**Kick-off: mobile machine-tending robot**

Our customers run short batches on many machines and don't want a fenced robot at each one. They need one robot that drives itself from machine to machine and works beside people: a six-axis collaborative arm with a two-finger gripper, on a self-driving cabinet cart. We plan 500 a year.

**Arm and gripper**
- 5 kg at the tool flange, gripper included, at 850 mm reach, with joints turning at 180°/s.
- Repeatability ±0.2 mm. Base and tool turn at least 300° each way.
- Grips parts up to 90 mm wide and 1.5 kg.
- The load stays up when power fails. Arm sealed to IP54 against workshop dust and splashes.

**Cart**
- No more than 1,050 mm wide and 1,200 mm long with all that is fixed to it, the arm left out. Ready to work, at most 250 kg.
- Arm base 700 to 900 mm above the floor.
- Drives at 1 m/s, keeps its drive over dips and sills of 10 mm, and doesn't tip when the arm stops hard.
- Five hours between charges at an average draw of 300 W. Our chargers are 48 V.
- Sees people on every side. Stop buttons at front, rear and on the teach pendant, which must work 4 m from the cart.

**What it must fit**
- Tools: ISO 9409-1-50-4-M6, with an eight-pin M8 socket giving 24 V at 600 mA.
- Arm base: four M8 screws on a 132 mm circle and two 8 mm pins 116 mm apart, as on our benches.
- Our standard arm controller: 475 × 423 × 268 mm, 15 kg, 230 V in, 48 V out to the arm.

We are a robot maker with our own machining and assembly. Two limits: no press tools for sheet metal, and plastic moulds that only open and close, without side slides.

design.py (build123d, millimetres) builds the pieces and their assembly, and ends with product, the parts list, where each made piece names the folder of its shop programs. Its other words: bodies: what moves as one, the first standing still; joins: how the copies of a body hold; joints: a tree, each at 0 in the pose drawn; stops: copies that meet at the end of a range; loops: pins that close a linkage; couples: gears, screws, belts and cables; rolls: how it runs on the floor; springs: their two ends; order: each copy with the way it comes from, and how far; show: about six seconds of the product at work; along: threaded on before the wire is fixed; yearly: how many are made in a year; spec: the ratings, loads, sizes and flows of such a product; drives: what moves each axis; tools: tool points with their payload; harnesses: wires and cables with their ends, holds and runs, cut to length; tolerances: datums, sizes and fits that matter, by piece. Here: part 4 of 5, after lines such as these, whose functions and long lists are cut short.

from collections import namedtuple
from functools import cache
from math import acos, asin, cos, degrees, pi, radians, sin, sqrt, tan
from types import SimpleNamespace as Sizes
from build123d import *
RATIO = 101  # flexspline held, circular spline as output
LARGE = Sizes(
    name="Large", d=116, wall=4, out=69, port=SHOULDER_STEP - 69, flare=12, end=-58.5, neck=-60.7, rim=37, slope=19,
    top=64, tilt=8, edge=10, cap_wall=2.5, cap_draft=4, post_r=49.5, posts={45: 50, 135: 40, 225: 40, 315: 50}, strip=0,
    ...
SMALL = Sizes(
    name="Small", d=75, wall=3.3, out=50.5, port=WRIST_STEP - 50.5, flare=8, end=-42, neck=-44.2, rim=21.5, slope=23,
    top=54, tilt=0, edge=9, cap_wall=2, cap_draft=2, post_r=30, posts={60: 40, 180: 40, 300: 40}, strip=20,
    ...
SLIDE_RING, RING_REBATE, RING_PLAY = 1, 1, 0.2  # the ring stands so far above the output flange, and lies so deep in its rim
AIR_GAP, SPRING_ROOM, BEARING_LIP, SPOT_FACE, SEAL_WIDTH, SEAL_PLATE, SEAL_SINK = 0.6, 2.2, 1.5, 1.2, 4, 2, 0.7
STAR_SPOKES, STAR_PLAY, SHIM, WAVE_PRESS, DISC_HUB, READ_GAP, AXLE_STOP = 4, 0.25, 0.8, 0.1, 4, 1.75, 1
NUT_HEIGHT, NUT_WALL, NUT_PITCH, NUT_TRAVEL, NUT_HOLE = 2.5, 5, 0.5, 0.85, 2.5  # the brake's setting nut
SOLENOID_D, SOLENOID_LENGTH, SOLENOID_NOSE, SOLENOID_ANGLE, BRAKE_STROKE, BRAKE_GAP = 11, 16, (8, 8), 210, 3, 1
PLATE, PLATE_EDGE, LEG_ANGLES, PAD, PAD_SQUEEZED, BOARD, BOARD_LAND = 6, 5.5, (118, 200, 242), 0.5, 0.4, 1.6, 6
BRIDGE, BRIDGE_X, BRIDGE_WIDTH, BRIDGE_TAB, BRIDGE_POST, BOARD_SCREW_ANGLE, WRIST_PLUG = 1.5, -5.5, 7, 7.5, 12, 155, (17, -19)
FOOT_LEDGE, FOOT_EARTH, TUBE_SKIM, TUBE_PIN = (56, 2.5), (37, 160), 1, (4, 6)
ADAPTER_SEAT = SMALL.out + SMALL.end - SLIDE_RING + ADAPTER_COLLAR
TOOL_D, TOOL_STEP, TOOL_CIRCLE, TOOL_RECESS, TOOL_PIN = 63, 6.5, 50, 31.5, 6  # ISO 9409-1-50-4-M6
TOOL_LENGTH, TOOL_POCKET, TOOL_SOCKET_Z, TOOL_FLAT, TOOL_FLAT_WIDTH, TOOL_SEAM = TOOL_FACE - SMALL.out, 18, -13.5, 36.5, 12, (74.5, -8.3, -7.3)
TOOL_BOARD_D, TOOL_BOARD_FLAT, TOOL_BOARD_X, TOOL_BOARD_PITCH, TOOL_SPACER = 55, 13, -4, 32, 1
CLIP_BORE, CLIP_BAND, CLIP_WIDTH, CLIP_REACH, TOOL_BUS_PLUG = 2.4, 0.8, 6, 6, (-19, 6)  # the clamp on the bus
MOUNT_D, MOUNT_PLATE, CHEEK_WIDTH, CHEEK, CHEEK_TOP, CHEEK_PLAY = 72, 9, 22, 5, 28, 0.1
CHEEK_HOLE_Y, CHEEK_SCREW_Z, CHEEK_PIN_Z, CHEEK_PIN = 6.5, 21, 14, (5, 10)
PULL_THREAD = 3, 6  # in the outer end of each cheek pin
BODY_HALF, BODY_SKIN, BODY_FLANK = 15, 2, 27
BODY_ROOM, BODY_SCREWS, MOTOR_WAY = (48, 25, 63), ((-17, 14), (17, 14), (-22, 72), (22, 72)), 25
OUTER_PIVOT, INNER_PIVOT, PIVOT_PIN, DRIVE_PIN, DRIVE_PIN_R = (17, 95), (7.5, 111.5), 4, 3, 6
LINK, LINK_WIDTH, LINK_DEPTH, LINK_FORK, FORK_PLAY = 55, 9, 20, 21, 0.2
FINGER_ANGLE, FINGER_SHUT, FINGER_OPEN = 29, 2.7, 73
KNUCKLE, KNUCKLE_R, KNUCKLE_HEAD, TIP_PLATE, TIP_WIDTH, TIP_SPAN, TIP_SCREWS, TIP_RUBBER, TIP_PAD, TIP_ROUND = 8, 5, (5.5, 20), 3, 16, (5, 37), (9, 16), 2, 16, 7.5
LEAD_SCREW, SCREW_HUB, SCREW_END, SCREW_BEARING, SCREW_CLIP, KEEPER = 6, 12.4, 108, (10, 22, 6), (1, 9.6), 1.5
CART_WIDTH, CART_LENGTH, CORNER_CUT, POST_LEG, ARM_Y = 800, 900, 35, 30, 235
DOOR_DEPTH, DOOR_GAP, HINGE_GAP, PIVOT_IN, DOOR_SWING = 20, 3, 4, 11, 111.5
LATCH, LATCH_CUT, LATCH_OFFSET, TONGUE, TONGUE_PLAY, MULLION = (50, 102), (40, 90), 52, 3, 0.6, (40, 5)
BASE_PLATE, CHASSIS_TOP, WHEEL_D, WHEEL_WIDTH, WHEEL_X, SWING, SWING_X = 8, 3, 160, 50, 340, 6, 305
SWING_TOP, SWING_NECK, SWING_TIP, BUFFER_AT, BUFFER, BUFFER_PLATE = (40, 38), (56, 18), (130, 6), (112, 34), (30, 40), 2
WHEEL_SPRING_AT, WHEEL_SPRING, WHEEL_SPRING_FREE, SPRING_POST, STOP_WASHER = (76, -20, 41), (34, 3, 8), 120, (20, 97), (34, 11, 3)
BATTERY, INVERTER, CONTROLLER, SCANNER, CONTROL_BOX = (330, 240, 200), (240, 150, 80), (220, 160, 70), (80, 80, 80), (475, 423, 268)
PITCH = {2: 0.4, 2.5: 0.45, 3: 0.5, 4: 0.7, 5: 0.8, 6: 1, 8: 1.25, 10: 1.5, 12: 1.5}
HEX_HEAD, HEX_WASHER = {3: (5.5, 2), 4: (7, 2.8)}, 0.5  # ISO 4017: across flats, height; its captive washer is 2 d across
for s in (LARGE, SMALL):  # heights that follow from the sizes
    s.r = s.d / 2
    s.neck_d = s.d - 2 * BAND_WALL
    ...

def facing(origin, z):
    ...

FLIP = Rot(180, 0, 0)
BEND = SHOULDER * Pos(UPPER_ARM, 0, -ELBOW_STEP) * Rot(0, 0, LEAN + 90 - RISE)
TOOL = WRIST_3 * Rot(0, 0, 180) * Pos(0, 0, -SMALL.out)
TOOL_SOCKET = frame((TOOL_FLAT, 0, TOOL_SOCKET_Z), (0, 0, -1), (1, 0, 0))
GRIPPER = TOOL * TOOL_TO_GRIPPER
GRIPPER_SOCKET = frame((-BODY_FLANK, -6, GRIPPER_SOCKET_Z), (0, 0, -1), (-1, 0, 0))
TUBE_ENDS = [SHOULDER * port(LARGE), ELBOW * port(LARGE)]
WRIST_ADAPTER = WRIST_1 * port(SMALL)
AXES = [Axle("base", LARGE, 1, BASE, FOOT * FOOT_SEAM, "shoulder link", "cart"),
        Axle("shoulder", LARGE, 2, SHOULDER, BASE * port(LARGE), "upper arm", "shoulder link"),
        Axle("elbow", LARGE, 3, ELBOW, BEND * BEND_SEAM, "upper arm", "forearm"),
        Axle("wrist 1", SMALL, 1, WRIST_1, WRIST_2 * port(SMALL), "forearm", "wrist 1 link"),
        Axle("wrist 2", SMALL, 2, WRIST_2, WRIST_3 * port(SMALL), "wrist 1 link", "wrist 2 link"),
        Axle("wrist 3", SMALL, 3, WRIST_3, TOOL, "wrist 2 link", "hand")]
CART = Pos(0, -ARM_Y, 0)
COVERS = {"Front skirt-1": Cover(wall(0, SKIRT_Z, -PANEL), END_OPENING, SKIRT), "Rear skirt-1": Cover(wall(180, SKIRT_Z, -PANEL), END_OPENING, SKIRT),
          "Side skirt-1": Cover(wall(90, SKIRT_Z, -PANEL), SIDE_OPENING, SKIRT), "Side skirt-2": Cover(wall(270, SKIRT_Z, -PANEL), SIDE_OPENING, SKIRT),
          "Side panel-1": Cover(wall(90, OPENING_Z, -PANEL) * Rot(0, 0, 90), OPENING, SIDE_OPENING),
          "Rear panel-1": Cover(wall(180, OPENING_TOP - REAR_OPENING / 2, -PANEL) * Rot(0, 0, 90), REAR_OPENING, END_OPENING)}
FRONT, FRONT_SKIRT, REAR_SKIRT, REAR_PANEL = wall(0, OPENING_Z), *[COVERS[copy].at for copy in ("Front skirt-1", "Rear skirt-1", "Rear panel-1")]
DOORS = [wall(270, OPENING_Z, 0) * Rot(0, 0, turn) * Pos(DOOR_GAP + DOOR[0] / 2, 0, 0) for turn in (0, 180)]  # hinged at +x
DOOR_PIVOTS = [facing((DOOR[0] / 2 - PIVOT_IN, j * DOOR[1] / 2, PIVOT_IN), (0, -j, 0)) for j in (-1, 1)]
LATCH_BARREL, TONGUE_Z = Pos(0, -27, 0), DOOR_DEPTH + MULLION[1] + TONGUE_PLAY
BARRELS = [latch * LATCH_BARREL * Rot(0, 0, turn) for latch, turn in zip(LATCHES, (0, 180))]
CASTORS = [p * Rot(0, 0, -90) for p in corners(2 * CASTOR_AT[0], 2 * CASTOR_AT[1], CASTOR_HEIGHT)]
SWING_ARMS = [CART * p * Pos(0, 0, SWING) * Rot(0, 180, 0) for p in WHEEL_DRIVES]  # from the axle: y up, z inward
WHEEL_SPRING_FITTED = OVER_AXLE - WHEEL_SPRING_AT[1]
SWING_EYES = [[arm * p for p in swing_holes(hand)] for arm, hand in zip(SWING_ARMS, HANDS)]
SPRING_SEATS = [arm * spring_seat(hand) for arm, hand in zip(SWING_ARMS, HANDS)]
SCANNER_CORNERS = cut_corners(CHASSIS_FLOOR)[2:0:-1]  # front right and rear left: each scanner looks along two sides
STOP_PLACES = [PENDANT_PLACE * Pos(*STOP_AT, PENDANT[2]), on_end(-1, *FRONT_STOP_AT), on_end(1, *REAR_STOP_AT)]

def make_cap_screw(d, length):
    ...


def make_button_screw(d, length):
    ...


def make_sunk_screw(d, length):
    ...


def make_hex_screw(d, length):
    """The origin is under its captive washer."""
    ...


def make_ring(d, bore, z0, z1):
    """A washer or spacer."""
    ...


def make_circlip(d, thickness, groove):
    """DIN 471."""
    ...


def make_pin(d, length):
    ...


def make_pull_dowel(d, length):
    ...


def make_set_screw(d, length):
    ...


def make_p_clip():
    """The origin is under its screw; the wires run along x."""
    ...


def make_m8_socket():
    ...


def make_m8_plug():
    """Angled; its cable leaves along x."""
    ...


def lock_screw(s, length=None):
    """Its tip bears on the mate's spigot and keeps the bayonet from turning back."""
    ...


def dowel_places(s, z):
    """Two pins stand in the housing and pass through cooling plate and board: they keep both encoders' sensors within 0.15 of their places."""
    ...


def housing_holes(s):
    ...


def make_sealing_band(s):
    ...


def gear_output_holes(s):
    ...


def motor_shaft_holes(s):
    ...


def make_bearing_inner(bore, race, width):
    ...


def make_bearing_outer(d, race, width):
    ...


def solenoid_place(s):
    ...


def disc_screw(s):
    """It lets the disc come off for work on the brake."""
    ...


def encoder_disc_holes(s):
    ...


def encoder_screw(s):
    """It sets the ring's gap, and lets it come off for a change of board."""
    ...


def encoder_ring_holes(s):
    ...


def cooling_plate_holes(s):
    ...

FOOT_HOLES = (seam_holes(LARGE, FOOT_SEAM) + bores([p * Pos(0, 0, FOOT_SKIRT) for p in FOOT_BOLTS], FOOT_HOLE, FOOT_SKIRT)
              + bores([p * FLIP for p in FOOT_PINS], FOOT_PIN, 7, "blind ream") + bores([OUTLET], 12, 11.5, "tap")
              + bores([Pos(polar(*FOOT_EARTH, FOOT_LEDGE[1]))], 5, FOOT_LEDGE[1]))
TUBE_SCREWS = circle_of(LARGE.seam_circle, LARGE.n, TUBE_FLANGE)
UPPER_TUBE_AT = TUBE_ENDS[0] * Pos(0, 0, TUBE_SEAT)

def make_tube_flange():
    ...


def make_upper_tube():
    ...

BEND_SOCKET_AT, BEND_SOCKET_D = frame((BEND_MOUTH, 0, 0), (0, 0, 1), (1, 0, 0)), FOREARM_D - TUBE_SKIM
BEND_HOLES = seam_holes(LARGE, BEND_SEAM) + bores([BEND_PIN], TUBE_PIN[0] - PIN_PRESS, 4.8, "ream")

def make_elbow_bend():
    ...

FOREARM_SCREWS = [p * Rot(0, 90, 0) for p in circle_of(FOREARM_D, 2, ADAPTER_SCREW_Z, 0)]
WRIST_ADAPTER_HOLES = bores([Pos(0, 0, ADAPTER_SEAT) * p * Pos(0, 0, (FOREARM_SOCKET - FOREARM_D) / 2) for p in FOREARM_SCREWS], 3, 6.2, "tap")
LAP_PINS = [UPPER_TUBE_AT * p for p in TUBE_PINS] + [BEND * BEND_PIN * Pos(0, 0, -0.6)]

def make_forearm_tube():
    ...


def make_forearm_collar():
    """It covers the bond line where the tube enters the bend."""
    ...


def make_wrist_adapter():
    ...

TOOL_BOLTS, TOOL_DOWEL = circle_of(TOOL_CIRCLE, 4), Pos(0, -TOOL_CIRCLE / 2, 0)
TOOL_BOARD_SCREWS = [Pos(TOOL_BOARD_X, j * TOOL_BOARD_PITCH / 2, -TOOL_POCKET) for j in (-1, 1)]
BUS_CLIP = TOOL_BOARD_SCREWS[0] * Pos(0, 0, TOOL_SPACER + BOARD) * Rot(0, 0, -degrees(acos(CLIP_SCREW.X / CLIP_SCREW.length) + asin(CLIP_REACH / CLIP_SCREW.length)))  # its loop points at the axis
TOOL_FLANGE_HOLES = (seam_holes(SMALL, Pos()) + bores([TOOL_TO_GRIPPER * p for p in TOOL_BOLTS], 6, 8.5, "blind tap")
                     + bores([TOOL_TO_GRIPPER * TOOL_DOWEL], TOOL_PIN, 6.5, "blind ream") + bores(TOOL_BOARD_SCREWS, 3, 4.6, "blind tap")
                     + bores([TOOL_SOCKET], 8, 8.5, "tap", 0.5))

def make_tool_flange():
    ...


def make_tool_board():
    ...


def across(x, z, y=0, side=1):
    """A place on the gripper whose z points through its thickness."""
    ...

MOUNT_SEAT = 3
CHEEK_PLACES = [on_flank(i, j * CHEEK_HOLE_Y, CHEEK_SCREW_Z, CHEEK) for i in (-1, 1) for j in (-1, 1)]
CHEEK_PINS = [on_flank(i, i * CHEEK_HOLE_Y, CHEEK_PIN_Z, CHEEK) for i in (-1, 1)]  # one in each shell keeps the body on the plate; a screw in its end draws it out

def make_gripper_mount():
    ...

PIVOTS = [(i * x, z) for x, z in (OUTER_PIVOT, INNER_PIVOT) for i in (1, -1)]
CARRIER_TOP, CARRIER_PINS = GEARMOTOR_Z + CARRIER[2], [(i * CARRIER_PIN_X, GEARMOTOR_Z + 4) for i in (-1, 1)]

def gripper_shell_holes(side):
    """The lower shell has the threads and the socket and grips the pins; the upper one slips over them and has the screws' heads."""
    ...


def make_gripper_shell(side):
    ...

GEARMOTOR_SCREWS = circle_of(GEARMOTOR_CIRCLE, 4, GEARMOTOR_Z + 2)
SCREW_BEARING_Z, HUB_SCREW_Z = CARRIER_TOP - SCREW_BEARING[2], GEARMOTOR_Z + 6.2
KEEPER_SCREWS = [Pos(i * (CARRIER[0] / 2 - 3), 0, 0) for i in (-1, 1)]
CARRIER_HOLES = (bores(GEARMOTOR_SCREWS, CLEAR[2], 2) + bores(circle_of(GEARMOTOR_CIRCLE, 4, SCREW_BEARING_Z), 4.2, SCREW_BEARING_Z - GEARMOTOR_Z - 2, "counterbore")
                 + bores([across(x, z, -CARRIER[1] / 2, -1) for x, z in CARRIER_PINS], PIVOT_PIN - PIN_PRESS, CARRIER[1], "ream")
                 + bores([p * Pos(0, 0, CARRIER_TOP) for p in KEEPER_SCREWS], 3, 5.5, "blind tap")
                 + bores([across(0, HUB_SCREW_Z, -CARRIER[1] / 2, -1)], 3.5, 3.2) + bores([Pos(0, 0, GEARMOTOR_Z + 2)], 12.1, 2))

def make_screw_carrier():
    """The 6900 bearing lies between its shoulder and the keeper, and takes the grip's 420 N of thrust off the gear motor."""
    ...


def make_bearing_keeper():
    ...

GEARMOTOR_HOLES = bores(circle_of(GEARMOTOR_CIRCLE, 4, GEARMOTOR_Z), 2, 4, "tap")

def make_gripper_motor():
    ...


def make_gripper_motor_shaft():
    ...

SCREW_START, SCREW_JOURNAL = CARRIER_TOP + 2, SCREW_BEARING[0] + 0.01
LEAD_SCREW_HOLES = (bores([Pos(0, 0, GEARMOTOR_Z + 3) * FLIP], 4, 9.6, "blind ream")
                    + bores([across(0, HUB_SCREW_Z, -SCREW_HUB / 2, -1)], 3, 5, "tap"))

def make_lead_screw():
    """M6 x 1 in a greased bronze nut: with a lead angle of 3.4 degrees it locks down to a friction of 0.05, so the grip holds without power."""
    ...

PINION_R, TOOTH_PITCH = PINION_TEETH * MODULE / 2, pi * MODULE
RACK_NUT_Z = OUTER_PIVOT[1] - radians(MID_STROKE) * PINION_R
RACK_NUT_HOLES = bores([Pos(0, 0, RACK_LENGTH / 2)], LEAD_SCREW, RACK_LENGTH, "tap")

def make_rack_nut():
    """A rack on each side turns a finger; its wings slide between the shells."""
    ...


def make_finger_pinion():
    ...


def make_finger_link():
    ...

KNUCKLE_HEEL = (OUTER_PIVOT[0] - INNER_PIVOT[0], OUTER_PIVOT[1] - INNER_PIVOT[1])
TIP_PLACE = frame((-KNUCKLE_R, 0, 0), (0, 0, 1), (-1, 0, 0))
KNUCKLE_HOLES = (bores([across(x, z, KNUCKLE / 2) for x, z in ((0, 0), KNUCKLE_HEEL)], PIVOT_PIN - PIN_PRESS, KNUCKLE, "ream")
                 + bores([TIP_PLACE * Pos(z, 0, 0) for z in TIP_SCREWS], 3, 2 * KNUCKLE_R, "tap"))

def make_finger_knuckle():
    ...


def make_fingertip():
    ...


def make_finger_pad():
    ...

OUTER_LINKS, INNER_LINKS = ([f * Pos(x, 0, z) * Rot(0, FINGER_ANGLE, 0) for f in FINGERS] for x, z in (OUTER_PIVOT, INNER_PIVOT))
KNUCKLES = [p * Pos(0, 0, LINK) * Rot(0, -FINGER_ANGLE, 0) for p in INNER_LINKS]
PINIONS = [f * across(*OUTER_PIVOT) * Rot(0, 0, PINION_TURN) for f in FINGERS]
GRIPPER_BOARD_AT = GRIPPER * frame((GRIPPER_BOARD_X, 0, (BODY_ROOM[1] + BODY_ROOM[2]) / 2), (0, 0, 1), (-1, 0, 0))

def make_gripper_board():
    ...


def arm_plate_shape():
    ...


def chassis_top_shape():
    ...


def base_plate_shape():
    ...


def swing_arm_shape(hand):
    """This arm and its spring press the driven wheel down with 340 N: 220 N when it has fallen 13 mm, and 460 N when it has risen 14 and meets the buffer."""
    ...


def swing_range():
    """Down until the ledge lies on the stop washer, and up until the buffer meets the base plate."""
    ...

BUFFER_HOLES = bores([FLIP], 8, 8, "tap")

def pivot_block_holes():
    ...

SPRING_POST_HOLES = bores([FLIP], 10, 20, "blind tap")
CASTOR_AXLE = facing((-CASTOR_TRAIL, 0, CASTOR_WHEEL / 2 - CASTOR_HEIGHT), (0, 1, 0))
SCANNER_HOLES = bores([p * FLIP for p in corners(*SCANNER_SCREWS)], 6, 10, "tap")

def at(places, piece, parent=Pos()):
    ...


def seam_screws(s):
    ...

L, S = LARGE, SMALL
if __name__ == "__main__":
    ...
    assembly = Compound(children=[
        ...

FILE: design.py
        *at(TUBE_ENDS, make_tube_flange()),  # Tube flange
        UPPER_TUBE_AT * make_upper_tube(),  # Upper tube-1
        *at([p * FLIP for p in LAP_PINS], make_pin(*TUBE_PIN)),  # Tube pin
        *at([end * p for end in TUBE_ENDS for p in TUBE_SCREWS], make_cap_screw(4, 12)),  # Tube screw
        *at([end * lock_screw(L, 10) for end in TUBE_ENDS], make_set_screw(3, 10)),  # Tube lock screw
        BEND * make_elbow_bend(),  # Elbow bend-1
        WRIST_ADAPTER * Pos(0, 0, ADAPTER_SEAT) * make_forearm_tube(),  # Forearm tube-1
        BEND * BEND_SOCKET_AT * make_forearm_collar(),  # Forearm collar-1
        WRIST_ADAPTER * make_wrist_adapter(),  # Wrist adapter-1
        *at(FOREARM_SCREWS, make_sunk_screw(3, 8), WRIST_ADAPTER * Pos(0, 0, ADAPTER_SEAT)),  # Forearm screw
        *at(seam_screws(S), make_hex_screw(S.m, S.seam_screw), WRIST_ADAPTER),  # Small seam screw
        WRIST_ADAPTER * lock_screw(S) * make_cap_screw(*S.lock),  # Small lock screw-4
        WRIST_ADAPTER * Pos(0, 0, -SLIDE_RING) * make_sealing_band(S),  # Small sealing band-4
        TOOL * make_tool_flange(),  # Tool flange-1
        *at(TOOL_BOARD_SCREWS, make_ring(6, 3.2, 0, TOOL_SPACER), TOOL),  # Tool board spacer
        TOOL * Pos(0, 0, TOOL_SPACER - TOOL_POCKET) * make_tool_board(),  # Tool board-1
        TOOL * TOOL_BOARD_SCREWS[1] * Pos(0, 0, TOOL_SPACER + BOARD) * make_button_screw(3, 6),  # Tool board screw-1
        TOOL * BUS_CLIP * make_p_clip(),  # Bus clip-1
        TOOL * BUS_CLIP * Pos(0, 0, 2 * CLIP_BAND) * make_button_screw(3, 8),  # Bus clip screw-1
        *at([TOOL * TOOL_SOCKET, GRIPPER * GRIPPER_SOCKET], make_m8_socket()),  # Tool socket
        TOOL * TOOL_SOCKET * make_m8_plug(),  # Tool plug-1
        GRIPPER * GRIPPER_SOCKET * make_m8_plug(),  # Gripper plug-1
        GRIPPER * make_gripper_mount(),  # Gripper mount-1
        GRIPPER * TOOL_DOWEL * Pos(0, 0, -6) * make_pin(TOOL_PIN, 12),  # Mount pin-1
        *at(TOOL_BOLTS, make_cap_screw(6, 10), GRIPPER * Pos(0, 0, MOUNT_SEAT)),  # Mount screw
        *at(CHEEK_PLACES, make_button_screw(4, 12), GRIPPER),  # Cheek screw
        *at([p * FLIP for p in CHEEK_PINS], make_pull_dowel(*CHEEK_PIN), GRIPPER),  # Cheek pin
        GRIPPER * make_gripper_shell(-1),  # Lower gripper shell-1
        GRIPPER * make_gripper_shell(1),  # Upper gripper shell-1
        *at([across(x, z, BODY_HALF - 4) for x, z in BODY_SCREWS], make_cap_screw(3, 16), GRIPPER),  # Shell screw
        GRIPPER * make_screw_carrier(),  # Screw carrier-1
        GRIPPER * Pos(0, 0, CARRIER_TOP) * make_bearing_keeper(),  # Bearing keeper-1
        *at(KEEPER_SCREWS, make_button_screw(3, 6), GRIPPER * Pos(0, 0, CARRIER_TOP + KEEPER)),  # Carrier screw
        *at([across(x, z, -BODY_HALF) for x, z in CARRIER_PINS], make_pin(PIVOT_PIN, 2 * BODY_HALF), GRIPPER),  # Carrier pin
        GRIPPER * make_gripper_motor(),  # Gripper motor-1
        GRIPPER * make_gripper_motor_shaft(),  # Gripper motor shaft-1
        *at(GEARMOTOR_SCREWS, make_cap_screw(2, 5), GRIPPER),  # Gripper motor screw
        GRIPPER * make_lead_screw(),  # Lead screw-1
        GRIPPER * across(0, HUB_SCREW_Z, -5.5, -1) * make_set_screw(3, 4),  # Hub set screw-1
        GRIPPER * Pos(0, 0, SCREW_BEARING_Z) * make_bearing_inner(SCREW_BEARING[0], 14.5, SCREW_BEARING[2]),  # Screw bearing inner ring-1
        GRIPPER * Pos(0, 0, SCREW_BEARING_Z) * make_bearing_outer(SCREW_BEARING[1], 14.5, SCREW_BEARING[2]),  # Screw bearing outer ring-1
        GRIPPER * Pos(0, 0, CARRIER_TOP) * make_circlip(SCREW_BEARING[0], *SCREW_CLIP),  # Screw circlip-1
        GRIPPER * Pos(0, 0, RACK_NUT_Z) * make_rack_nut(),  # Rack nut-1
        *at(PINIONS, make_finger_pinion()),  # Finger pinion
        *at(OUTER_LINKS + INNER_LINKS, make_finger_link()),  # Finger link
        *at([p * across(0, DRIVE_PIN_R, -LINK_DEPTH / 2) for p in OUTER_LINKS], make_pin(DRIVE_PIN, LINK_DEPTH)),  # Drive pin
        *at([across(x, z, -BODY_HALF) for x, z in PIVOTS], make_pin(PIVOT_PIN, 2 * BODY_HALF), GRIPPER),  # Link pin
        *at(KNUCKLES, make_finger_knuckle()),  # Finger knuckle
        *at([p * across(x, z, -LINK_DEPTH / 2) for p in KNUCKLES for x, z in (KNUCKLE_HEEL, (0, 0))], make_pin(PIVOT_PIN, LINK_DEPTH)),  # Knuckle pin
        *at([p * TIP_PLACE for p in KNUCKLES], make_fingertip()),  # Fingertip
        *at([p * TIP_PLACE for p in KNUCKLES], make_finger_pad()),  # Finger pad
        *at([p * TIP_PLACE * Pos(z, 0, TIP_PLATE) for p in KNUCKLES for z in TIP_SCREWS], make_button_screw(3, 8)),  # Fingertip screw
        GRIPPER_BOARD_AT * make_gripper_board(),  # Gripper board-1
    ])


# ================================================================ Pieces
ALUMINIUM, CASTING, SHEET_STEEL, STEEL = "aluminium 6061-T6", "aluminium A356", "steel DC01", "mild steel S235"
FREE_CUTTING, STRONG_STEEL = "free-cutting steel 11SMnPb30", "structural steel S355"
WHITE, GREY, BLUE, BRIGHT, PLATED = "#dfe1de paint", "#6f7071 paint", "#9cc6e0 plastic", "anodised aluminium", "zinc steel"


def point(place, x=0, y=0, z=0):
    return [round(v, 4) for v in (place * Pos(x, y, z)).position]


def way(place, x=0, y=0, z=0):
    return [round(v, 7) for v in (place * Pos(x, y, z)).position - place.position]


def threads(holes):
    return [{"male": False, "d": h.d, "pitch": h.pitch, "from": point(h.at), "to": point(h.at, z=-h.depth)} for h in holes if "tap" in h.kind]


def thread(d, pitch, z0, z1, male=True):
    return [{"male": male, "d": d, "pitch": pitch, "from": [0, 0, z0], "to": [0, 0, z1]}]


def made(name, material, finish, holes=(), **more):
    return {name: {"folder": name.lower().replace(" ", "_"), "material": material, "finish": finish, "threads": threads(holes), **more}}


def unit(bought, material, finish, grams, **more):
    return {"bought": bought, "material": material, "finish": finish, "grams": grams, **more}


def standard(names, **more):
    return {name: {"bought": size, **more} for name, size in names.items()}


def standoff(length):
    return unit(f"hexagon standoff M3 x {length}, male and female", "brass", "nickel", length / 5,
                threads=thread(3, 0.5, 0, -6) + thread(3, 0.5, length, length - 8, False))


def panel_nut(d, pitch, thickness=4):
    return unit(f"panel nut M{d} x {pitch}", "brass", "nickel", d / 4, threads=thread(d, pitch, 0, -thickness, False))


def joint_pieces(s):
    n, (height, count, strip) = s.name, s.clutch_spring
    gear = f"strain wave reducer, hollow unit {s.size}, 100 to 1, short type with crossed roller bearing"
    motor = f"frameless torque motor {s.stator_d} x {s.stack[1] - s.stack[0]:g}, bore {s.rotor_bore}, {s.motor_torque} N m at {s.amps} A, 48 V, 3100 rpm"
    brake = "tubular pull solenoid 12 V 1.5 W with sprung brake pin"
    return {
        **made(f"{n} housing", CASTING, GREY, housing_holes(s)), **made(f"{n} cap", "PC-ABS", BLUE),
        **made(f"{n} cap gasket", "foam", "black rubber"), **made(f"{n} sealing band", "rubber NBR", "black rubber"),
        **made(f"{n} output flange", "aluminium 7075-T6", BRIGHT),
        **made(f"{n} motor shaft", "steel C45", "bright steel", threads=threads(motor_shaft_holes(s)) + thread(s.journal, NUT_PITCH, s.nut - SHIM, s.disc)),
        **made(f"{n} brake seat", FREE_CUTTING, "bright steel"), **made(f"{n} brake washer", "spring steel", "bright steel"),
        **made(f"{n} brake nut", FREE_CUTTING, "bright steel", threads=thread(s.journal, NUT_PITCH, 0, NUT_HEIGHT, False)),
        **made(f"{n} hollow axle", "stainless steel 304", "stainless steel"), **made(f"{n} brake star", "spring steel", "bright steel"),
        **made(f"{n} slide ring", "PTFE", "light grey plastic"), **made(f"{n} seal plate", ALUMINIUM, "aluminium"),
        **made(f"{n} wire bridge", "stainless steel 304", "stainless steel"),
        **made(f"{n} cooling plate", ALUMINIUM, "aluminium", cooling_plate_holes(s)), **made(f"{n} thermal pad", "silicone", "grey rubber"),
        **made(f"{n} drive board", "FR4", "green"),
        f"{n} gear flexspline": unit(gear, "alloy steel", "grey steel", s.grams[0]),
        f"{n} gear output": unit(gear, "bearing steel", "bright steel", s.grams[1], threads=threads(gear_output_holes(s))),
        f"{n} wave generator": unit(gear, "alloy steel", "bright steel", s.grams[2]),
        f"{n} stator": unit(motor, "laminated silicon steel", "copper", s.grams[3]),
        f"{n} rotor": unit(motor, "steel ring with neodymium magnets", "nickel", s.grams[4]),
        f"{n} wave spring": unit(f"wave spring washer {s.spring_strip} thick for {s.bearing_d} mm bearing seat, {s.preload} N at {SPRING_ROOM}",  # more than the gear's thrust
                                 "spring steel", "bright steel", s.preload / 100, flexible=True),
        f"{n} brake spring": unit(f"wave spring washer {s.clutch_d} x {strip} for {s.journal} mm shaft, {count} nested give {s.clutch_force} N at {height}",
                                  "spring steel", "bright steel", round(s.clutch_d ** 2 * strip / 350, 1), flexible=True),
        f"{n} shaft seal": unit("springless rotary shaft seal G %d x %d x %d" % (*s.seal, SEAL_WIDTH), "rubber NBR", "black rubber", s.seal[0] / 15),
        f"{n} axle bush": unit(f"flanged plastic bush {s.axle_bore - 2} x {s.axle_bore} x 6", "acetal", "white plastic", s.axle_bore / 40),
        f"{n} seam screw": unit(f"hexagon screw with captive washer ISO 10644 M{s.m} x {s.seam_screw}, 10.9", "alloy steel", "zinc steel", s.m ** 2 / 10,
                                threads=thread(s.m, PITCH[s.m], 0, HEX_WASHER - s.seam_screw)),
        f"{n} brake solenoid": unit(brake, "steel", "zinc steel", 11, threads=thread(SOLENOID_NOSE[0], 0.75, 0, -SOLENOID_NOSE[1])),
        f"{n} brake pin": unit(brake, "hardened steel", "bright steel", 3),
        f"{n} motor encoder disc": unit(f"reflective optical encoder disc {s.disc_d} on a hub, bore {s.disc_bore}, {s.lines} lines and index", "aluminium", "chrome",
                                        s.disc_d / 10, threads=threads(encoder_disc_holes(s))),
        f"{n} output encoder ring": unit(f"magnetic encoder ring {s.magnet_d} on a hub, bore {s.axle_d}, absolute", "aluminium", "black", s.magnet_d / 5,
                                         threads=threads(encoder_ring_holes(s))),
        f"{n} standoff": standoff(40), f"{n} bridge post": standoff(BRIDGE_POST),
        **standard({f"{n} bearing inner ring": f"BEARING {s.bearing}", f"{n} bearing outer ring": f"BEARING {s.bearing}",
                    f"{n} encoder screw": "ISO4026 M2x3", f"{n} gear screw": f"ISO4762 M{s.m}x{s.gear_screw}",
                    f"{n} output screw": f"ISO4762 M{s.m}x{s.output_screw}", f"{n} plate screw": f"ISO4762 M{s.m}x{s.plate_screw}",
                    f"{n} cam screw": "ISO4762 M%dx%d" % s.cam_screw, f"{n} board dowel": "ISO2338 %dx%d" % s.dowel,
                    f"{n} disc screw": "ISO4026 M2x3", f"{n} board screw": "ISO7380 M3x8"}),
        **standard({f"{n} lock screw": "ISO4762 M%dx%d" % s.lock, f"{n} cap screw": "ISO7380 M3x8"}, finish=PLATED)}


CASTOR = "AGV castor with swivel head, wheel 100, 128 high, 150 kg"
WHEEL_DRIVE = "wheel drive: brushless servo motor 48 V 200 W with encoder, brake, 16 to 1 planetary hub gearbox and 160 x 50 polyurethane wheel"
GRIPPER_MOTOR = "planetary gear motor 22 mm, coreless, 24 V, 20 to 1, 350 rpm unloaded, 0.32 N m at 0.58 A, with encoder"
DOOR_CATCH, STOP_BUTTON = "flush snap-in quarter-turn latch 50 x 102", "emergency stop button 16 mm, 38 mm head, twist release, 2 NC"
TOOL_LEAD, STOP_BUFFER = "angled moulded plug M8, 8 pins", "rubber stop buffer %d x %d with one tapped hole M8, 65 N/mm" % BUFFER
PIECES = {
    **joint_pieces(LARGE), **joint_pieces(SMALL), "Large long standoff": standoff(50),
    **made("Foot", ALUMINIUM, BRIGHT, FOOT_HOLES), **made("Tube flange", ALUMINIUM, BRIGHT), **made("Upper tube", "aluminium 6063-T6", BRIGHT),
    **made("Elbow bend", CASTING, GREY, BEND_HOLES), **made("Forearm tube", "aluminium 6063-T6", BRIGHT), **made("Forearm collar", ALUMINIUM, BRIGHT),
    **made("Wrist adapter", ALUMINIUM, BRIGHT, WRIST_ADAPTER_HOLES), **made("Tool flange", ALUMINIUM, BRIGHT, TOOL_FLANGE_HOLES),
    **made("Tool board", "FR4", "green"), **made("Gripper board", "FR4", "green"), **made("Gripper mount", ALUMINIUM, BRIGHT),
    **made("Lower gripper shell", ALUMINIUM, BRIGHT, gripper_shell_holes(-1)), **made("Upper gripper shell", ALUMINIUM, BRIGHT, gripper_shell_holes(1)),
    **made("Screw carrier", ALUMINIUM, "aluminium", CARRIER_HOLES), **made("Bearing keeper", "stainless steel 304", "stainless steel"),
    **made("Lead screw", "steel C45", "bright steel", threads=threads(LEAD_SCREW_HOLES) + thread(LEAD_SCREW, PITCH[LEAD_SCREW], SCREW_START + 2, SCREW_END)),
    **made("Rack nut", "phosphor bronze", "bronze", RACK_NUT_HOLES),
    **made("Finger pinion", "steel C45", "blackened steel"), **made("Finger link", ALUMINIUM, "#2a2b2d anodised aluminium"),
    **made("Finger knuckle", ALUMINIUM, BRIGHT, KNUCKLE_HOLES), **made("Fingertip", "stainless steel 304", "stainless steel"),
    **made("Finger pad", "rubber NBR", "black rubber"),
    **made("Base plate", STEEL, WHITE, base_plate_shape().holes), **made("Chassis top", STEEL, WHITE, chassis_top_shape().holes),
    **made("Arm plate", STEEL, WHITE, arm_plate_shape().holes), **made("Swing arm", STRONG_STEEL, WHITE, swing_arm_shape(1).holes),
    **made("Right swing arm", STRONG_STEEL, WHITE, swing_arm_shape(-1).holes),
    **made("Ballast plate", STEEL, WHITE), **made("Pivot block", STEEL, WHITE, pivot_block_holes()), **made("Spring post", STEEL, WHITE, SPRING_POST_HOLES), **made("Wheel spring", "spring steel", "steel"),
    **{name: made(name, STEEL, WHITE)[name] for name in ("Chassis leg", "Cabinet leg", "Frame rail", "Mullion")},
    **{name: made(name, SHEET_STEEL, WHITE)[name] for name in ("Deck", "Cabinet floor", "Cabinet corner post", "Chassis corner post", "Scanner corner post",
                                                               "Door", "Wheel arch", "Cable hook",
                                                               "Front panel", "Rear panel", "Side panel", "Front skirt", "Rear skirt", "Side skirt", "Pendant bracket")},
    **made("Pendant front", "PC-ABS", "#d5dbe0 plastic"), **made("Pendant back", "PC-ABS", "#aebcc4 plastic"), **made("Screen tape", "foam", "black rubber"),
    "Castor plate": unit(CASTOR, "steel", "zinc steel", 300), "Castor fork": unit(CASTOR, "steel", "zinc steel", 300),
    "Castor wheel": unit(CASTOR, "polyurethane", "dark grey plastic", 250),
    "Wheel motor": unit(WHEEL_DRIVE, "steel", "black paint", 2900), "Drive wheel": unit(WHEEL_DRIVE, "polyurethane", "dark grey plastic", 1500),
    "Battery": unit("lithium iron phosphate battery 48 V 40 Ah with protection board, thermistor, contactor and a fuse for each outlet", "steel", "black paint", 20000),
    "Inverter": unit("sine inverter 48 V to 230 V, 800 W", "aluminium", "blue paint", 2600),
    "Vehicle controller": unit("vehicle controller 48 V: navigation computer, inertial sensor, WLAN, two RS-422 ports, safety relay for stop and slow-down, two servo drives", "aluminium", "black paint", 2200),
    "Laser scanner": unit("safety laser scanner 24 V 4 W, 275 degrees, range data on RS-422", "aluminium", "yellow paint", 670, threads=threads(SCANNER_HOLES)),
    "Control box": unit("arm control box 230 V: 48 V 600 W supply with a slow 8 A fuse and a braking-energy dump, computer, safety board, filtered fans",
                        "steel", "light grey paint", 15000),
    "Aerial": unit("WLAN rod aerial with knuckle and M16 bulkhead", "ABS", "white plastic", 45, threads=thread(16, 1, 0, -10)),
    "Charging socket": unit("panel socket M16, 2 pins, 60 V 10 A, with a break contact that the plug opens", "brass", "nickel", 30, threads=thread(16, 1, 0, -10)),
    "Main switch": unit("key switch 16 mm, 2 positions, 60 V 1 A", "zinc", "chrome", 25, threads=thread(16, 1, 0, -10)),
    "Cable fitting": unit("angled bulkhead connector M25, 12 pins", "PA6", "black plastic", 60, threads=thread(25, 1.5, 0, -12)),
    "Skirt nut": panel_nut(16, 1), "Button nut": panel_nut(16, 1), "Fitting nut": panel_nut(25, 1.5), "Pendant socket nut": panel_nut(12, 1, 3),
    "Tube plug": unit("ribbed plug for square tube 40 x 40 x 3", "HDPE", "black plastic", 7),
    "Base grommet": unit("rubber grommet 48 x 43 x 8", "rubber", "black rubber", 10),
    "Cabinet grommet": unit("rubber grommet 48 x 43 x 2", "rubber", "black rubber", 7),
    "Skirt grommet": unit("rubber grommet 25 x 17 x 2", "rubber", "black rubber", 4),
    "Latch": unit(DOOR_CATCH, "PA6", "black plastic", 60), "Latch tongue": unit("latch cam 40 x 3, square 8", "steel", "zinc steel", 18),
    "Latch barrel": unit(DOOR_CATCH, "zinc", "black", 25, threads=thread(4, 0.7, TONGUE_Z + TONGUE - 0.2, TONGUE_Z - 7, False)),
    "Tongue washer": unit("plain washer 4.3 x 12 x 1", "steel", "zinc steel", 0.8),
    "Swing bush": unit("flanged plain bush 10 x 12 x 7", "PA6-GF30", "grey plastic", 0.6),
    "Swing screw": unit("shoulder screw ISO 7379 10 x 10, M8", "alloy steel", "blackened steel", 21, threads=thread(8, 1.25, 0, -13)),
    "Stop washer": unit("large washer ISO 7094 11 x 34 x 3", "steel", "zinc steel", 19),
    "Swing buffer": unit(STOP_BUFFER, "rubber", "black rubber", 30), "Buffer plate": unit(STOP_BUFFER, "steel", "zinc steel", 15, threads=threads(BUFFER_HOLES)),
    "Hanger spacer": unit("nylon spacer 15 x 6.2 x 7", "PA6", "white plastic", 1.2),
    "Pivot bush": unit("snap-in plastic bush 6 x 8, flange 13", "acetal", "light grey plastic", 0.5),
    "Pivot screw": unit("shoulder screw 6 x 8, M5, low head", "stainless steel", "stainless steel", 4, threads=thread(5, 0.8, 0, -6)),
    "Hanger stud": unit("shoulder screw 6 x 10, M5, low head", "stainless steel", "stainless steel", 5, threads=thread(5, 0.8, 0, -6)),
    "Touch screen": unit("12.1 inch touch screen module with controller, 12 V 8 W", "glass", "#16355e plastic", 750),
    "Emergency stop switch": unit(STOP_BUTTON, "PA6", "#e0a010 plastic", 22, threads=thread(16, 1, 0, -10)),
    "Emergency stop button": unit(STOP_BUTTON, "PA6", "#b01c24 plastic", 12),
    **{name: unit("flat panel push button 16 mm, 24 V 1 A", "stainless steel", finish, 15, threads=thread(16, 1, 0, -10))
       for name, finish in (("Power button", "#9aa8a4 plastic"), ("Freedrive button", "black plastic"))},
    "Warning lamp": unit("flashing LED lamp with buzzer, 16 mm, 24 V 0.5 W", "PC", "#e08a10 plastic", 15, threads=thread(16, 1, 0, -10)),
    "Screen buffer": unit("self-adhesive rubber buffer 10 x 5", "rubber", "black rubber", 0.4),
    "Pendant socket": unit("M12 bulkhead connector with bend guard, 12 pins", "PA6", "black plastic", 18, threads=thread(12, 1, 0, -9)),
    "Cable gland": unit("brass EMC cable gland M12 x 1.5 for 7.5 mm screened cable", "brass", "nickel", 12, threads=thread(12, 1.5, 0, -7)),
    "Tool socket": unit("panel socket M8, 8 pins, with leads", "brass", "nickel", 4, threads=thread(8, 0.5, 0, -4)),
    "Tool plug": unit(TOOL_LEAD + ", green", "PA6", "#6fae82 plastic", 6), "Gripper plug": unit(TOOL_LEAD + ", black", "PA6", "black plastic", 6),
    "Tool board spacer": unit("nylon spacer 6 x 3.2 x 1", "PA6", "white plastic", 0.03),
    "Bus clip": unit(f"nylon P-clip {CLIP_BORE} mm, band {CLIP_WIDTH} wide, M3", "PA6", "white plastic", 0.12),
    "Cheek pin": unit("pull dowel DIN 7979 D %d x %d with an M%d thread in its end" % (*CHEEK_PIN, PULL_THREAD[0]), "hardened steel", "bright steel", 1.2),
    "Gripper motor": unit(GRIPPER_MOTOR, "steel", "steel", 90, threads=threads(GEARMOTOR_HOLES)),
    "Gripper motor shaft": unit(GRIPPER_MOTOR, "hardened steel", "bright steel", 1.9),
    "Screw circlip": unit("shaft circlip DIN 471 10 x 1", "spring steel", "blackened steel", 0.3, flexible=True),
    **standard({"Castor screw": "ISO4762 M8x12", "Post screw": "ISO7380 M10x20", "Buffer screw": "ISO7380 M8x12", "Scanner screw": "ISO4762 M6x16", "Ballast screw": "ISO4762 M6x16", "Wheel motor screw": "ISO4762 M6x16",
                "Unit screw": "ISO4762 M6x10", "Cabinet screw": "ISO4762 M6x10", "Control box screw": "ISO4762 M6x12",
                "Panel screw": "TAPPING 4.2x9.5", "Chassis nut": "CLINCH M6", "Earth stud": "STUD M5x12", "Earth nut": "ISO7040 M5",
                "Tongue screw": "ISO4762 M4x10", "Pivot nut": "CLINCH M5", "Hanger nut": "CLINCH M5", "Pendant screw": "TAPPING 3.5x13",
                "Foot pin": "ISO2338 8x20", "Tube pin": "ISO2338 4x6", "Tube lock screw": "ISO4026 M3x10", "Bus clip screw": "ISO7380 M3x8",
                "Tool board screw": "ISO7380 M3x6", "Mount pin": "ISO2338 6x12", "Mount screw": "ISO4762 M6x10", "Cheek screw": "ISO7380 M4x12",
                "Shell screw": "ISO4762 M3x16", "Carrier screw": "ISO7380 M3x6", "Gripper motor screw": "ISO4762 M2x5", "Hub set screw": "ISO4026 M3x4",
                "Carrier pin": "ISO2338 4x30", "Screw bearing inner ring": "BEARING 6900", "Screw bearing outer ring": "BEARING 6900", "Drive pin": "ISO2338 3x20",
                "Link pin": "ISO2338 4x30", "Knuckle pin": "ISO2338 4x20", "Fingertip screw": "ISO7380 M3x8"}),
    **standard({"Deck screw": "ISO7380 M8x16", "Foot bolt": "ISO4762 M8x25", "Tube screw": "ISO4762 M4x12", "Forearm screw": "ISO10642 M3x8"}, finish=PLATED)}

GROUND, BORED, FACED = {"size": [0, 0.01], "ra": 0.4}, {"size": "H7", "ra": 1.6}, {"place": 0.05}
TOLERANCES = {"Gripper mount": {"features": [{"at": [side * (BODY_FLANK + CHEEK_PLAY / 2), 0, CHEEK_SCREW_Z], "place": 0.02} for side in (-1, 1)]},
              "Screw carrier": {"features": [{"at": [0, SCREW_BEARING[1] / 2, CARRIER_TOP - 2], **BORED}]}}
for s in (LARGE, SMALL):  # the faces are those that set the room of the bearings' wave spring and of the brake's seat, and the disc's read gap
    TOLERANCES |= {
        f"{s.name} motor shaft": {"features": [*[{"at": [0, s.journal / 2, z + s.bearing_w / 2], **GROUND} for z in (s.front_bearing, s.deck[0])],
                                               *[{"at": [0, s.journal / 2 + 0.8, z], **FACED} for z in (s.cam[1], s.deck[0])],
                                               {"at": [s.disc_bore / 2 + 0.4, 0, s.disc], **FACED}]},
        f"{s.name} output flange": {"features": [{"at": [0, 0, 0], **BORED}, {"at": [0, s.bearing_d / 2, s.out + s.front_bearing + 2], **BORED},
                                                 {"at": [0, s.bearing_d / 2 - 0.8, s.out + s.front_bearing], **FACED}]},
        f"{s.name} housing": {"features": [{"at": [0, s.bearing_d / 2, s.deck[0] + 2], **BORED}, {"at": [0, s.gear_d / 2, s.gear[1] - 2], **BORED},
                                           {"at": [0, s.bearing_d / 2 - 1, s.spring + SPRING_ROOM], **FACED}, {"at": [0, s.gear_d / 2 - 1, s.gear[1]], **FACED},
                                           {"at": [0, s.bearing_d / 2, s.boss], "place": 0.1},
                                           *[{"at": point(p), "position": 0.05} for p in dowel_places(s, s.deck[1] - 1)]]}}


# ================================================================ Bodies, joints and joins
def some(name, count, lot=1):
    """The copies in the lot-th lot of count."""
    return [f"{name}-{k + 1}" for k in range((lot - 1) * count, lot * count)]


def first(*names):
    return [f"{name}-1" for name in names]


def part(axle, name):
    return f"{axle.s.name} {name}-{axle.number}"


def parts(axle, name, count):
    return some(f"{axle.s.name} {name}", count, axle.number)


def posts(axle):
    return parts(axle, "standoff", 3) if axle.s is SMALL else parts(axle, "standoff", 2) + parts(axle, "long standoff", 2)


def hinge(name, on, moves, place, **more):
    return {"name": name, "type": "hinge", "on": on, "moves": moves, "at": point(place), "axis": way(place, z=1), **more}


def slide(name, on, moves, place, **more):
    return {**hinge(name, on, moves, place, **more), "type": "slide"}


BODIES = {
    "cart": ["Base plate-1"], "shoulder link": [],
    "upper arm": ["Upper tube-1", *some("Tube flange", 2), *some("Tube pin", 2), *some("Tube screw", 2 * LARGE.n), *some("Tube lock screw", 2)],
    "forearm": [*first("Elbow bend", "Forearm tube", "Forearm collar", "Wrist adapter"), *some("Forearm screw", 2), *some("Small seam screw", SMALL.n, 4),
                "Small lock screw-4", "Small sealing band-4", "Tube pin-3"],
    "wrist 1 link": [], "wrist 2 link": [],
    "hand": [*first("Tool flange", "Tool board", "Tool plug", "Gripper plug", "Gripper mount", "Mount pin", "Lower gripper shell", "Upper gripper shell",
                    "Screw carrier", "Bearing keeper", "Gripper motor", "Screw bearing outer ring", "Gripper board", "Tool board screw", "Bus clip", "Bus clip screw"),
             *[copy for name in ("Tool board spacer", "Tool socket", "Carrier screw", "Carrier pin", "Cheek pin") for copy in some(name, 2)],
             *[copy for name in ("Mount screw", "Cheek screw", "Shell screw", "Gripper motor screw", "Link pin") for copy in some(name, 4)]],
    "lead screw": first("Lead screw", "Gripper motor shaft", "Hub set screw", "Screw bearing inner ring", "Screw circlip"), "rack nut": ["Rack nut-1"]}
CHASSIS_UPRIGHTS, SWING_COPIES = some("Chassis leg", 4) + some("Chassis corner post", 2) + some("Scanner corner post", 2), first("Right swing arm", "Swing arm")
JOINTS, COUPLES, LOOPS, DRIVES, STOPS, SPRINGS = [], [], [], [], [], []
# Welds are MIG: full fillets on frame and running gear, stitches on sheet, ground flush outside.
# Glue is epoxy on the tubes, retaining compound in seats, rubber cement under the pads, and the adhesive of the screen's tape and buffers.
JOINS = [
    *[[copy, plate, "weld"] for copy in CHASSIS_UPRIGHTS for plate in first("Base plate", "Chassis top")],
    *[[copy, "Cabinet floor-1", "weld"] for copy in some("Cabinet leg", 4) + some("Cabinet corner post", 4) + ["Mullion-1"]],
    *[[copy, "Deck-1", "weld"] for copy in some("Cabinet corner post", 4) + ["Mullion-1"]],
    *[[copy, f"Frame rail-{k}", "weld"] for k in (1, 2) for copy in some("Cabinet leg", 2, k) + ["Arm plate-1"]],
    *[[copy, "Base plate-1", "weld"] for copy in some("Pivot block", 2) + some("Spring post", 2) + some("Wheel arch", 2)],
    ["Cable hook-1", "Front skirt-1", "weld"], *[[buffer, "Pendant back-1", "glue"] for buffer in some("Screen buffer", 4)],
    *[["Front panel-1", f"Cabinet corner post-{k}", "weld"] for k in (1, 3)],
    *[[copy, "Chassis top-1", "press"] for copy in some("Chassis nut", 8) + ["Earth stud-1"]], ["Earth stud-2", "Cabinet floor-1", "press"],
    *[[plug, f"Frame rail-{k}", "press"] for k in (1, 2) for plug in some("Tube plug", 2, k)],
    *[[nut, pan, "press"] for nut, pan in zip(some("Pivot nut", 4), first("Cabinet floor", "Deck", "Deck", "Cabinet floor"))],
    *[[nut, "Front panel-1", "press"] for nut in some("Hanger nut", 4)],
    *[["Pendant back-1", copy, "rests"] for copy in some("Hanger stud", 4) + ["Pendant bracket-1"]],
    *[["Screen tape-1", copy, "glue"] for copy in first("Touch screen", "Pendant front")], *[[pin, "Arm plate-1", "press"] for pin in some("Foot pin", 2)],
    *[[flange, "Upper tube-1", "glue"] for flange in some("Tube flange", 2)],
    ["Forearm tube-1", "Elbow bend-1", "glue"], *[[copy, "Forearm tube-1", "glue"] for copy in first("Wrist adapter", "Forearm collar")],
    *[[pin, copy, "press"] for pin, copy in zip(some("Tube pin", 3), some("Tube flange", 2) + ["Elbow bend-1"])], ["Earth stud-3", "Foot-1", "press"],
    *[[pin, "Gripper mount-1", "press"] for pin in ["Mount pin-1"] + some("Cheek pin", 2)],
    ["Tool plug-1", "Tool socket-1", "press"], ["Gripper plug-1", "Tool socket-2", "press"],  # pushed on, and held by their M8 coupling nuts
    ["Screw bearing inner ring-1", "Lead screw-1", "press"], *[[pin, "Screw carrier-1", "press"] for pin in some("Carrier pin", 2)],
    *[[pin, "Lower gripper shell-1", "press"] for pin in some("Link pin", 4)]]

for index, axle in enumerate(AXES):
    s, rotor, pin, star = axle.s, f"{axle.name} rotor", f"{axle.name} brake pin", f"{axle.name} brake star"
    inner, outer = parts(axle, "bearing inner ring", 2), parts(axle, "bearing outer ring", 2)
    shaft, housing, flange = (part(axle, name) for name in ("motor shaft", "housing", "output flange"))
    BODIES[axle.housing_link] += [*[part(axle, name) for name in ("housing", "cap", "cap gasket", "sealing band", "gear flexspline", "stator", "wave spring",
                                                                  "brake solenoid", "cooling plate", "thermal pad", "drive board", "seal plate", "shaft seal", "wire bridge")],
                                  *parts(axle, "plate screw", 3), *parts(axle, "bridge post", 2), *parts(axle, "board dowel", 2),
                                  outer[1], *parts(axle, "gear screw", s.n), *parts(axle, "board screw", 3), *parts(axle, "cap screw", len(s.posts)), *posts(axle)]
    BODIES[axle.output_link] += [*[part(axle, name) for name in ("output flange", "gear output", "hollow axle", "output encoder ring", "encoder screw", "lock screw")],
                                 part(axle, "slide ring"), part(axle, "axle bush"), outer[0], *parts(axle, "output screw", s.n), *parts(axle, "seam screw", s.n)]
    BODIES[rotor] = [*[part(axle, name) for name in ("motor shaft", "rotor", "wave generator", "motor encoder disc", "disc screw", "brake seat", "brake nut")],
                     *inner, *parts(axle, "cam screw", 4), *parts(axle, "brake washer", 2), *parts(axle, "brake spring", 3)]
    BODIES[pin], BODIES[star] = [part(axle, "brake pin")], [part(axle, "brake star")]
    sense = -1 if index < 2 else 1  # base and shoulder stand on their outputs
    JOINTS += [hinge(axle.name, *(axle.housing_link, axle.output_link)[::sense], axle.at * Pos(0, 0, s.gear[1] - s.gear_ring / 2), range=[-360, 360]),
               hinge(rotor, axle.housing_link, rotor, axle.at * Pos(0, 0, s.deck[0] + s.bearing_w / 2)),
               hinge(star, rotor, star, axle.at * Pos(0, 0, s.star + s.star_t / 2), holds_by=[parts(axle, "brake washer", 2)[0], part(axle, "brake star")]),
               slide(pin, axle.housing_link, pin, axle.at * solenoid_place(s), range=[-BRAKE_STROKE, 0], holds_by=[part(axle, "brake solenoid"), part(axle, "brake pin")])]
    COUPLES += [{"follows": rotor, "drive": axle.name, "ratio": sense * RATIO, "between": [part(axle, "wave generator"), part(axle, "gear output")], "unit": True}]
    DRIVES += [{"joint": axle.name, "by": [part(axle, "stator"), part(axle, "rotor")], "rated": s.rated, "peak": s.peak, "speed": 180, "brake": True}]
    JOINS += [[part(axle, "stator"), housing, "glue"], [part(axle, "rotor"), shaft, "glue"], [part(axle, "seal plate"), housing, "glue"],
              [part(axle, "shaft seal"), part(axle, "seal plate"), "press"], [inner[0], shaft, "press"], [inner[1], shaft, "press"],
              [part(axle, "hollow axle"), flange, "press"], [part(axle, "axle bush"), part(axle, "hollow axle"), "press"],
              *[[dowel, housing, "press"] for dowel in parts(axle, "board dowel", 2)]]

for k, side in ((1, "right"), (2, "left")):
    lever, guide, finger, door, bolt, swing, wheel = (f"{side} {name}" for name in ("outer link", "inner link", "finger", "door", "latch", "swing arm", "wheel"))
    BODIES |= {lever: [f"Finger link-{k}", f"Finger pinion-{k}", f"Drive pin-{k}"], guide: [f"Finger link-{k + 2}"],
               finger: [f"Finger knuckle-{k}", f"Fingertip-{k}", f"Finger pad-{k}", *some("Knuckle pin", 2, k), *some("Fingertip screw", 2, k)],
               door: [f"Door-{3 - k}", f"Latch-{3 - k}", *some("Pivot bush", 2, 3 - k)],
               bolt: [f"{name}-{3 - k}" for name in ("Latch barrel", "Latch tongue", "Tongue washer", "Tongue screw")],
               swing: [SWING_COPIES[k - 1], *[f"{name}-{k}" for name in ("Wheel motor", "Swing buffer", "Buffer plate", "Buffer screw")],
                       *some("Swing bush", 2, k), *some("Wheel motor screw", 4, k)], wheel: [f"Drive wheel-{k}"]}
    JOINTS += [hinge("grip" if k == 1 else lever, "hand", lever, OUTER_LINKS[k - 1] * across(0, 0), range=[FINGER_SHUT - FINGER_ANGLE, FINGER_OPEN - FINGER_ANGLE]),
               hinge(guide, "hand", guide, INNER_LINKS[k - 1] * across(0, 0)), hinge(finger, lever, finger, OUTER_LINKS[k - 1] * across(0, LINK)),
               hinge(door, "cart", door, DOORS[2 - k] * DOOR_PIVOTS[1], range=[0, DOOR_SWING], after={bolt: 90}, holds_by=[f"Latch tongue-{3 - k}", "Mullion-1"]),
               hinge(bolt, door, bolt, BARRELS[2 - k] * Pos(0, 0, 10), range=[0, 90], holds_by=[f"Latch-{3 - k}", f"Latch barrel-{3 - k}"]),
               hinge(swing, "cart", swing, facing(SWING_EYES[k - 1][1].position, (1, 0, 0)), range=swing_range()),  # down into a dip of the floor, up over a sill
               hinge(wheel, swing, wheel, CART * facing(((-1) ** (k + 1) * WHEEL_X, 0, WHEEL_D / 2), (1, 0, 0)))]
    LOOPS += [{"between": [finger, guide], "at": point(KNUCKLES[k - 1]), "axis": way(GRIPPER, y=1)}]
    STOPS += [{"joint": door, "at": 0, "between": [f"Door-{3 - k}", "Mullion-1"]},
              *[{"joint": swing, "at": angle, "between": pair}
                for angle, pair in zip(swing_range(), ([SWING_COPIES[k - 1], f"Stop washer-{k}"], [f"Swing buffer-{k}", "Base plate-1"]))]]
    coil = SPRING_SEATS[k - 1] * Pos(0, (WHEEL_SPRING[0] - WHEEL_SPRING[1]) / 2, 0)
    SPRINGS += [{"copy": f"Wheel spring-{k}", "from": ["cart", point(coil, z=WHEEL_SPRING_FITTED)], "to": [swing, point(coil)]}]
    DRIVES += [{"joint": wheel, "by": [f"Wheel motor-{k}", f"Drive wheel-{k}"], "rated": 9, "peak": 25, "speed": 1100, "brake": True}]
    JOINS += [[f"Drive pin-{k}", f"Finger link-{k}", "press"], [f"Drive pin-{k}", f"Finger pinion-{k}", "press"], [f"Finger pad-{k}", f"Fingertip-{k}", "glue"],
              *[[pin, f"Finger knuckle-{k}", "press"] for pin in some("Knuckle pin", 2, k)], [f"Latch-{k}", f"Door-{k}", "snap"],
              *[[bush, f"Door-{k}", "snap"] for bush in some("Pivot bush", 2, k)], *[[bush, SWING_COPIES[k - 1], "press"] for bush in some("Swing bush", 2, k)]]

for k, place in enumerate(CASTORS, 1):
    BODIES |= {f"castor fork {k}": [f"Castor fork-{k}"], f"castor wheel {k}": [f"Castor wheel-{k}"]}
    JOINTS += [hinge(f"castor swivel {k}", "cart", f"castor fork {k}", CART * place * Pos(0, 0, -13)),
               hinge(f"castor wheel {k}", f"castor fork {k}", f"castor wheel {k}", CART * place * CASTOR_AXLE)]

for k, (name, place) in enumerate(zip(("stop button", "front stop button", "rear stop button"), STOP_PLACES), 1):
    BODIES[name] = [f"Emergency stop button-{k}"]
    JOINTS += [slide(name, "cart", name, place, range=[-4, 0], holds_by=[f"Emergency stop switch-{k}", f"Emergency stop button-{k}"])]

JOINTS += [hinge("lead screw", "hand", "lead screw", GRIPPER * Pos(0, 0, SCREW_BEARING_Z)), slide("rack nut", "hand", "rack nut", GRIPPER * Pos(0, 0, RACK_NUT_Z))]
COUPLES += [{"follows": "rack nut", "drive": "grip", "ratio": radians(PINION_R), "between": ["Rack nut-1", "Finger pinion-1"]},
            {"follows": "left outer link", "drive": "rack nut", "ratio": 1 / radians(PINION_R), "between": ["Finger pinion-2", "Rack nut-1"]},
            {"follows": "lead screw", "drive": "rack nut", "ratio": -360 / PITCH[LEAD_SCREW], "between": ["Lead screw-1", "Rack nut-1"]}]
# 0.32 N m x 69 x 0.22 are 4.8 N m for both fingers, or 43 N at each pad: enough for a part of 2 kg held by friction
DRIVES += [{"joint": "grip", "by": first("Gripper motor", "Gripper motor shaft"), "rated": 4.4, "peak": 4.8, "speed": 30}]


# ================================================================ Order of assembly
def put(copies, place=None, travel=40, **more):
    """It comes from along the z of that place."""
    return {"put": [copies] if isinstance(copies, str) else copies, **({"from": way(place, z=1), "travel": travel} if place else {}), **more}


def led_in(copies, *moves):
    """Its way, from its place outward."""
    return put(copies, path=[list(move) for move in moves])


def one_by_one(copies, places, travel=15):
    return [put(copy, place, travel) for copy, place in zip(copies, places)]


def group(name, *steps):
    return {"group": name, "steps": list(steps)}


def bayonet(name, s, seam, sense):
    """sense: 1 if the group has the keyholes, -1 if it has the screws."""
    return put(f"@{name}", seam if sense > 0 else seam * FLIP, 30, turn={"at": point(seam), "axis": way(seam, z=1), "angle": -sense * s.bayonet})


def joint_group(axle, *more):
    s, cap_side, gear_side = axle.s, axle.at, axle.at * FLIP
    front, rear = map(list, zip(parts(axle, "bearing inner ring", 2), parts(axle, "bearing outer ring", 2)))
    washers, screws = parts(axle, "brake washer", 2), parts(axle, "board screw", 3)
    return group(
        f"{axle.name} joint", put(part(axle, "housing")), put(parts(axle, "board dowel", 2), cap_side, 60),
        put(part(axle, "stator"), gear_side, 80), put(part(axle, "wave spring"), gear_side, 90),
        group(f"{axle.name} shaft", put(part(axle, "motor shaft")), put(part(axle, "rotor"), cap_side, 50), put(rear, cap_side)),
        put(f"@{axle.name} shaft", gear_side, 100),
        group(f"{axle.name} seal", put(part(axle, "seal plate")), put(part(axle, "shaft seal"), gear_side)), put(f"@{axle.name} seal", gear_side, 60),
        put([part(axle, "gear flexspline"), part(axle, "gear output")], gear_side, 50), put(parts(axle, "gear screw", s.n), gear_side, 50),
        put(part(axle, "wave generator"), gear_side),  # the oval cam enters the flexspline at its open, toothed end; it is drawn round
        put(parts(axle, "cam screw", 4), gear_side), put(front, gear_side),
        group(f"{axle.name} output", put(part(axle, "output flange")), put(part(axle, "hollow axle"), cap_side), put(part(axle, "slide ring"), cap_side)),
        put(f"@{axle.name} output", gear_side, 120), put(parts(axle, "output screw", s.n), gear_side),
        *[put(copy, cap_side, 60) for copy in (part(axle, "brake seat"), *parts(axle, "brake spring", 3), washers[0], part(axle, "brake star"), washers[1],
                                               part(axle, "brake nut"))],
        group(f"{axle.name} disc", put(part(axle, "motor encoder disc")), put(part(axle, "disc screw"), axle.at * disc_screw(s), 10)),
        put(f"@{axle.name} disc", cap_side, 60), put(part(axle, "cooling plate"), cap_side, 60), put(parts(axle, "plate screw", 3), cap_side, 60),
        put([part(axle, "brake solenoid"), part(axle, "brake pin")], cap_side, 60),
        *[put(part(axle, name), cap_side, 60) for name in ("thermal pad", "drive board")], put(screws[:1] + parts(axle, "bridge post", 2), cap_side, 60),
        group(f"{axle.name} encoder", put(part(axle, "output encoder ring")), put(part(axle, "encoder screw"), axle.at * encoder_screw(s), 10)),
        put(f"@{axle.name} encoder", cap_side), put(part(axle, "axle bush"), cap_side), put(part(axle, "wire bridge"), cap_side), put(screws[1:], cap_side),
        put(posts(axle), cap_side, 60), *more)


def prefitted(axle):
    return put(parts(axle, "seam screw", axle.s.n), axle.seam)


def seam_closed(s, number, seam):  # slide ring and stretched band wait on the housing while the screws are tightened, and are then pulled over the seam
    return [put(f"{s.name} lock screw-{number}", seam * lock_screw(s), 15), put(f"{s.name} sealing band-{number}", in_place="opened")]


def cover_steps(copy, *fittings):
    outward, name = COVERS[copy].at * FLIP, copy[:-2].lower()
    return [*([group(name, put(copy), *fittings), put(f"@{name}", outward, 60)] if fittings else [put(copy, outward)]),
            put(some("Panel screw", 4, list(COVERS).index(copy) + 1), outward)]


def stop_button(k):
    return put([f"Emergency stop switch-{k}", f"Emergency stop button-{k}"], STOP_PLACES[k - 1])


def wheel_drive_steps(k):
    arm, eyes = SWING_ARMS[k - 1], SWING_EYES[k - 1]
    return [group(f"wheel drive {k}", put(SWING_COPIES[k - 1]),
                  *[led_in(bush, way(p, z=-15), (0, 0, 80)) for bush, p in zip(some("Swing bush", 2, k), eyes)],
                  put([f"Wheel motor-{k}", f"Drive wheel-{k}"], BELOW, 130), put(some("Wheel motor screw", 4, k), arm, 170),
                  put([f"Swing buffer-{k}", f"Buffer plate-{k}"], ABOVE), put(f"Buffer screw-{k}", BELOW)),
            put(f"Wheel spring-{k}", BELOW, 130), put(f"@wheel drive {k}", BELOW, 160),
            *[led_in(screw, way(p, z=30), (0, 0, -100)) for screw, p in zip(some("Swing screw", 2, k), eyes)],
            put(f"Stop washer-{k}", BELOW, 60), put(f"Post screw-{k}", BELOW, 60)]


def door_steps(k):
    door = DOORS[k - 1]
    return [group(f"door {k}", put(f"Door-{k}"), put([f"Latch-{k}", f"Latch barrel-{k}"], door * FLIP),
                  *one_by_one(some("Pivot bush", 2, k), [door * p * FLIP for p in DOOR_PIVOTS])),
            put(f"@door {k}", door * FLIP),
            *[led_in(screw, way(door * p, z=118), way(door, x=-60), (90, 0, 0), REARWARD) for screw, p in zip(some("Pivot screw", 2, k), DOOR_PIVOTS)],
            *[led_in(f"{name}-{k}", (90, 0, 0), REARWARD) for name in ("Latch tongue", "Tongue washer", "Tongue screw")]]


def tube_screw_steps(k):
    half = LARGE.n // 2
    return [led_in(some("Tube screw", half, 2 * k + lot), way(TUBE_ENDS[k], z=120), way(TUBE_ENDS[k], y=side * 400)) for lot, side in ((1, 1), (2, -1))]


def finger_group(k):
    knuckle, side = KNUCKLES[k - 1], KNUCKLES[k - 1] * across(0, 0)
    return group(f"finger {k}", put(f"Finger knuckle-{k}"), put(f"Finger link-{k}", OUTER_LINKS[k - 1] * FLIP), put(f"Finger link-{k + 2}", INNER_LINKS[k - 1] * FLIP),
                 put(some("Knuckle pin", 2, k), side), put(f"Finger pinion-{k}", OUTER_LINKS[k - 1] * FLIP), put(f"Drive pin-{k}", side),
                 put(f"Fingertip-{k}", knuckle * TIP_PLACE, 5), put(some("Fingertip screw", 2, k), knuckle * TIP_PLACE, 10), put(f"Finger pad-{k}", knuckle))


ABOVE, BELOW, GRIPPER_TOP = Pos(0, 0, 1), FLIP, GRIPPER * across(0, 0)
REARWARD = (0, CART_LENGTH, 0)
ORDER = [  # machine screws take medium thread lock; those through the plastic caps, which it would crack, have a nylon patch; all are listed plain
    put("Base plate-1"), put(some("Pivot block", 2) + some("Spring post", 2), BELOW), put(CHASSIS_UPRIGHTS + some("Wheel arch", 2), ABOVE),
    group("chassis top", put("Chassis top-1"), put(some("Chassis nut", 8), BELOW), put("Earth stud-1", ABOVE)), put("@chassis top", ABOVE),
    *[put([f"Castor plate-{k}", f"Castor fork-{k}", f"Castor wheel-{k}"], BELOW) for k in (1, 2, 3, 4)],
    *[led_in(some("Castor screw", 4, k), (0, 0, -40), (0, place.position.Y, 0)) for k, place in enumerate(CASTORS, 1)],
    *wheel_drive_steps(1), *wheel_drive_steps(2), put(some("Ballast plate", 2), BELOW), put(some("Ballast screw", 8), BELOW),
    put(some("Base grommet", 2), ABOVE),
    led_in("Battery-1", (0, 0, 10), (0, -600, 0)), led_in(first("Inverter", "Vehicle controller"), (0, 0, 10), (0, 600, 0)),
    led_in(some("Unit screw", 12), (0, 0, 15), (0, 0, BATTERY[2]), REARWARD), led_in("Earth nut-1", (0, 0, -30), REARWARD),
    *one_by_one(some("Skirt grommet", 2), [p * FLIP for p in SCANNER_CORNERS]), put(some("Laser scanner", 2), ABOVE), put(some("Scanner screw", 8), BELOW),
    *cover_steps("Front skirt-1", put("Cable hook-1", FRONT_SKIRT * FLIP), put(["Aerial-1", "Warning lamp-1"], FRONT_SKIRT * FLIP), stop_button(2),
                 put(["Skirt nut-1", "Skirt nut-4", "Skirt nut-6"], FRONT_SKIRT)),
    *cover_steps("Rear skirt-1", put(["Warning lamp-2", "Charging socket-1", "Main switch-1"], REAR_SKIRT * FLIP),
                 put(["Skirt nut-2", "Skirt nut-3", "Skirt nut-5"], REAR_SKIRT)),
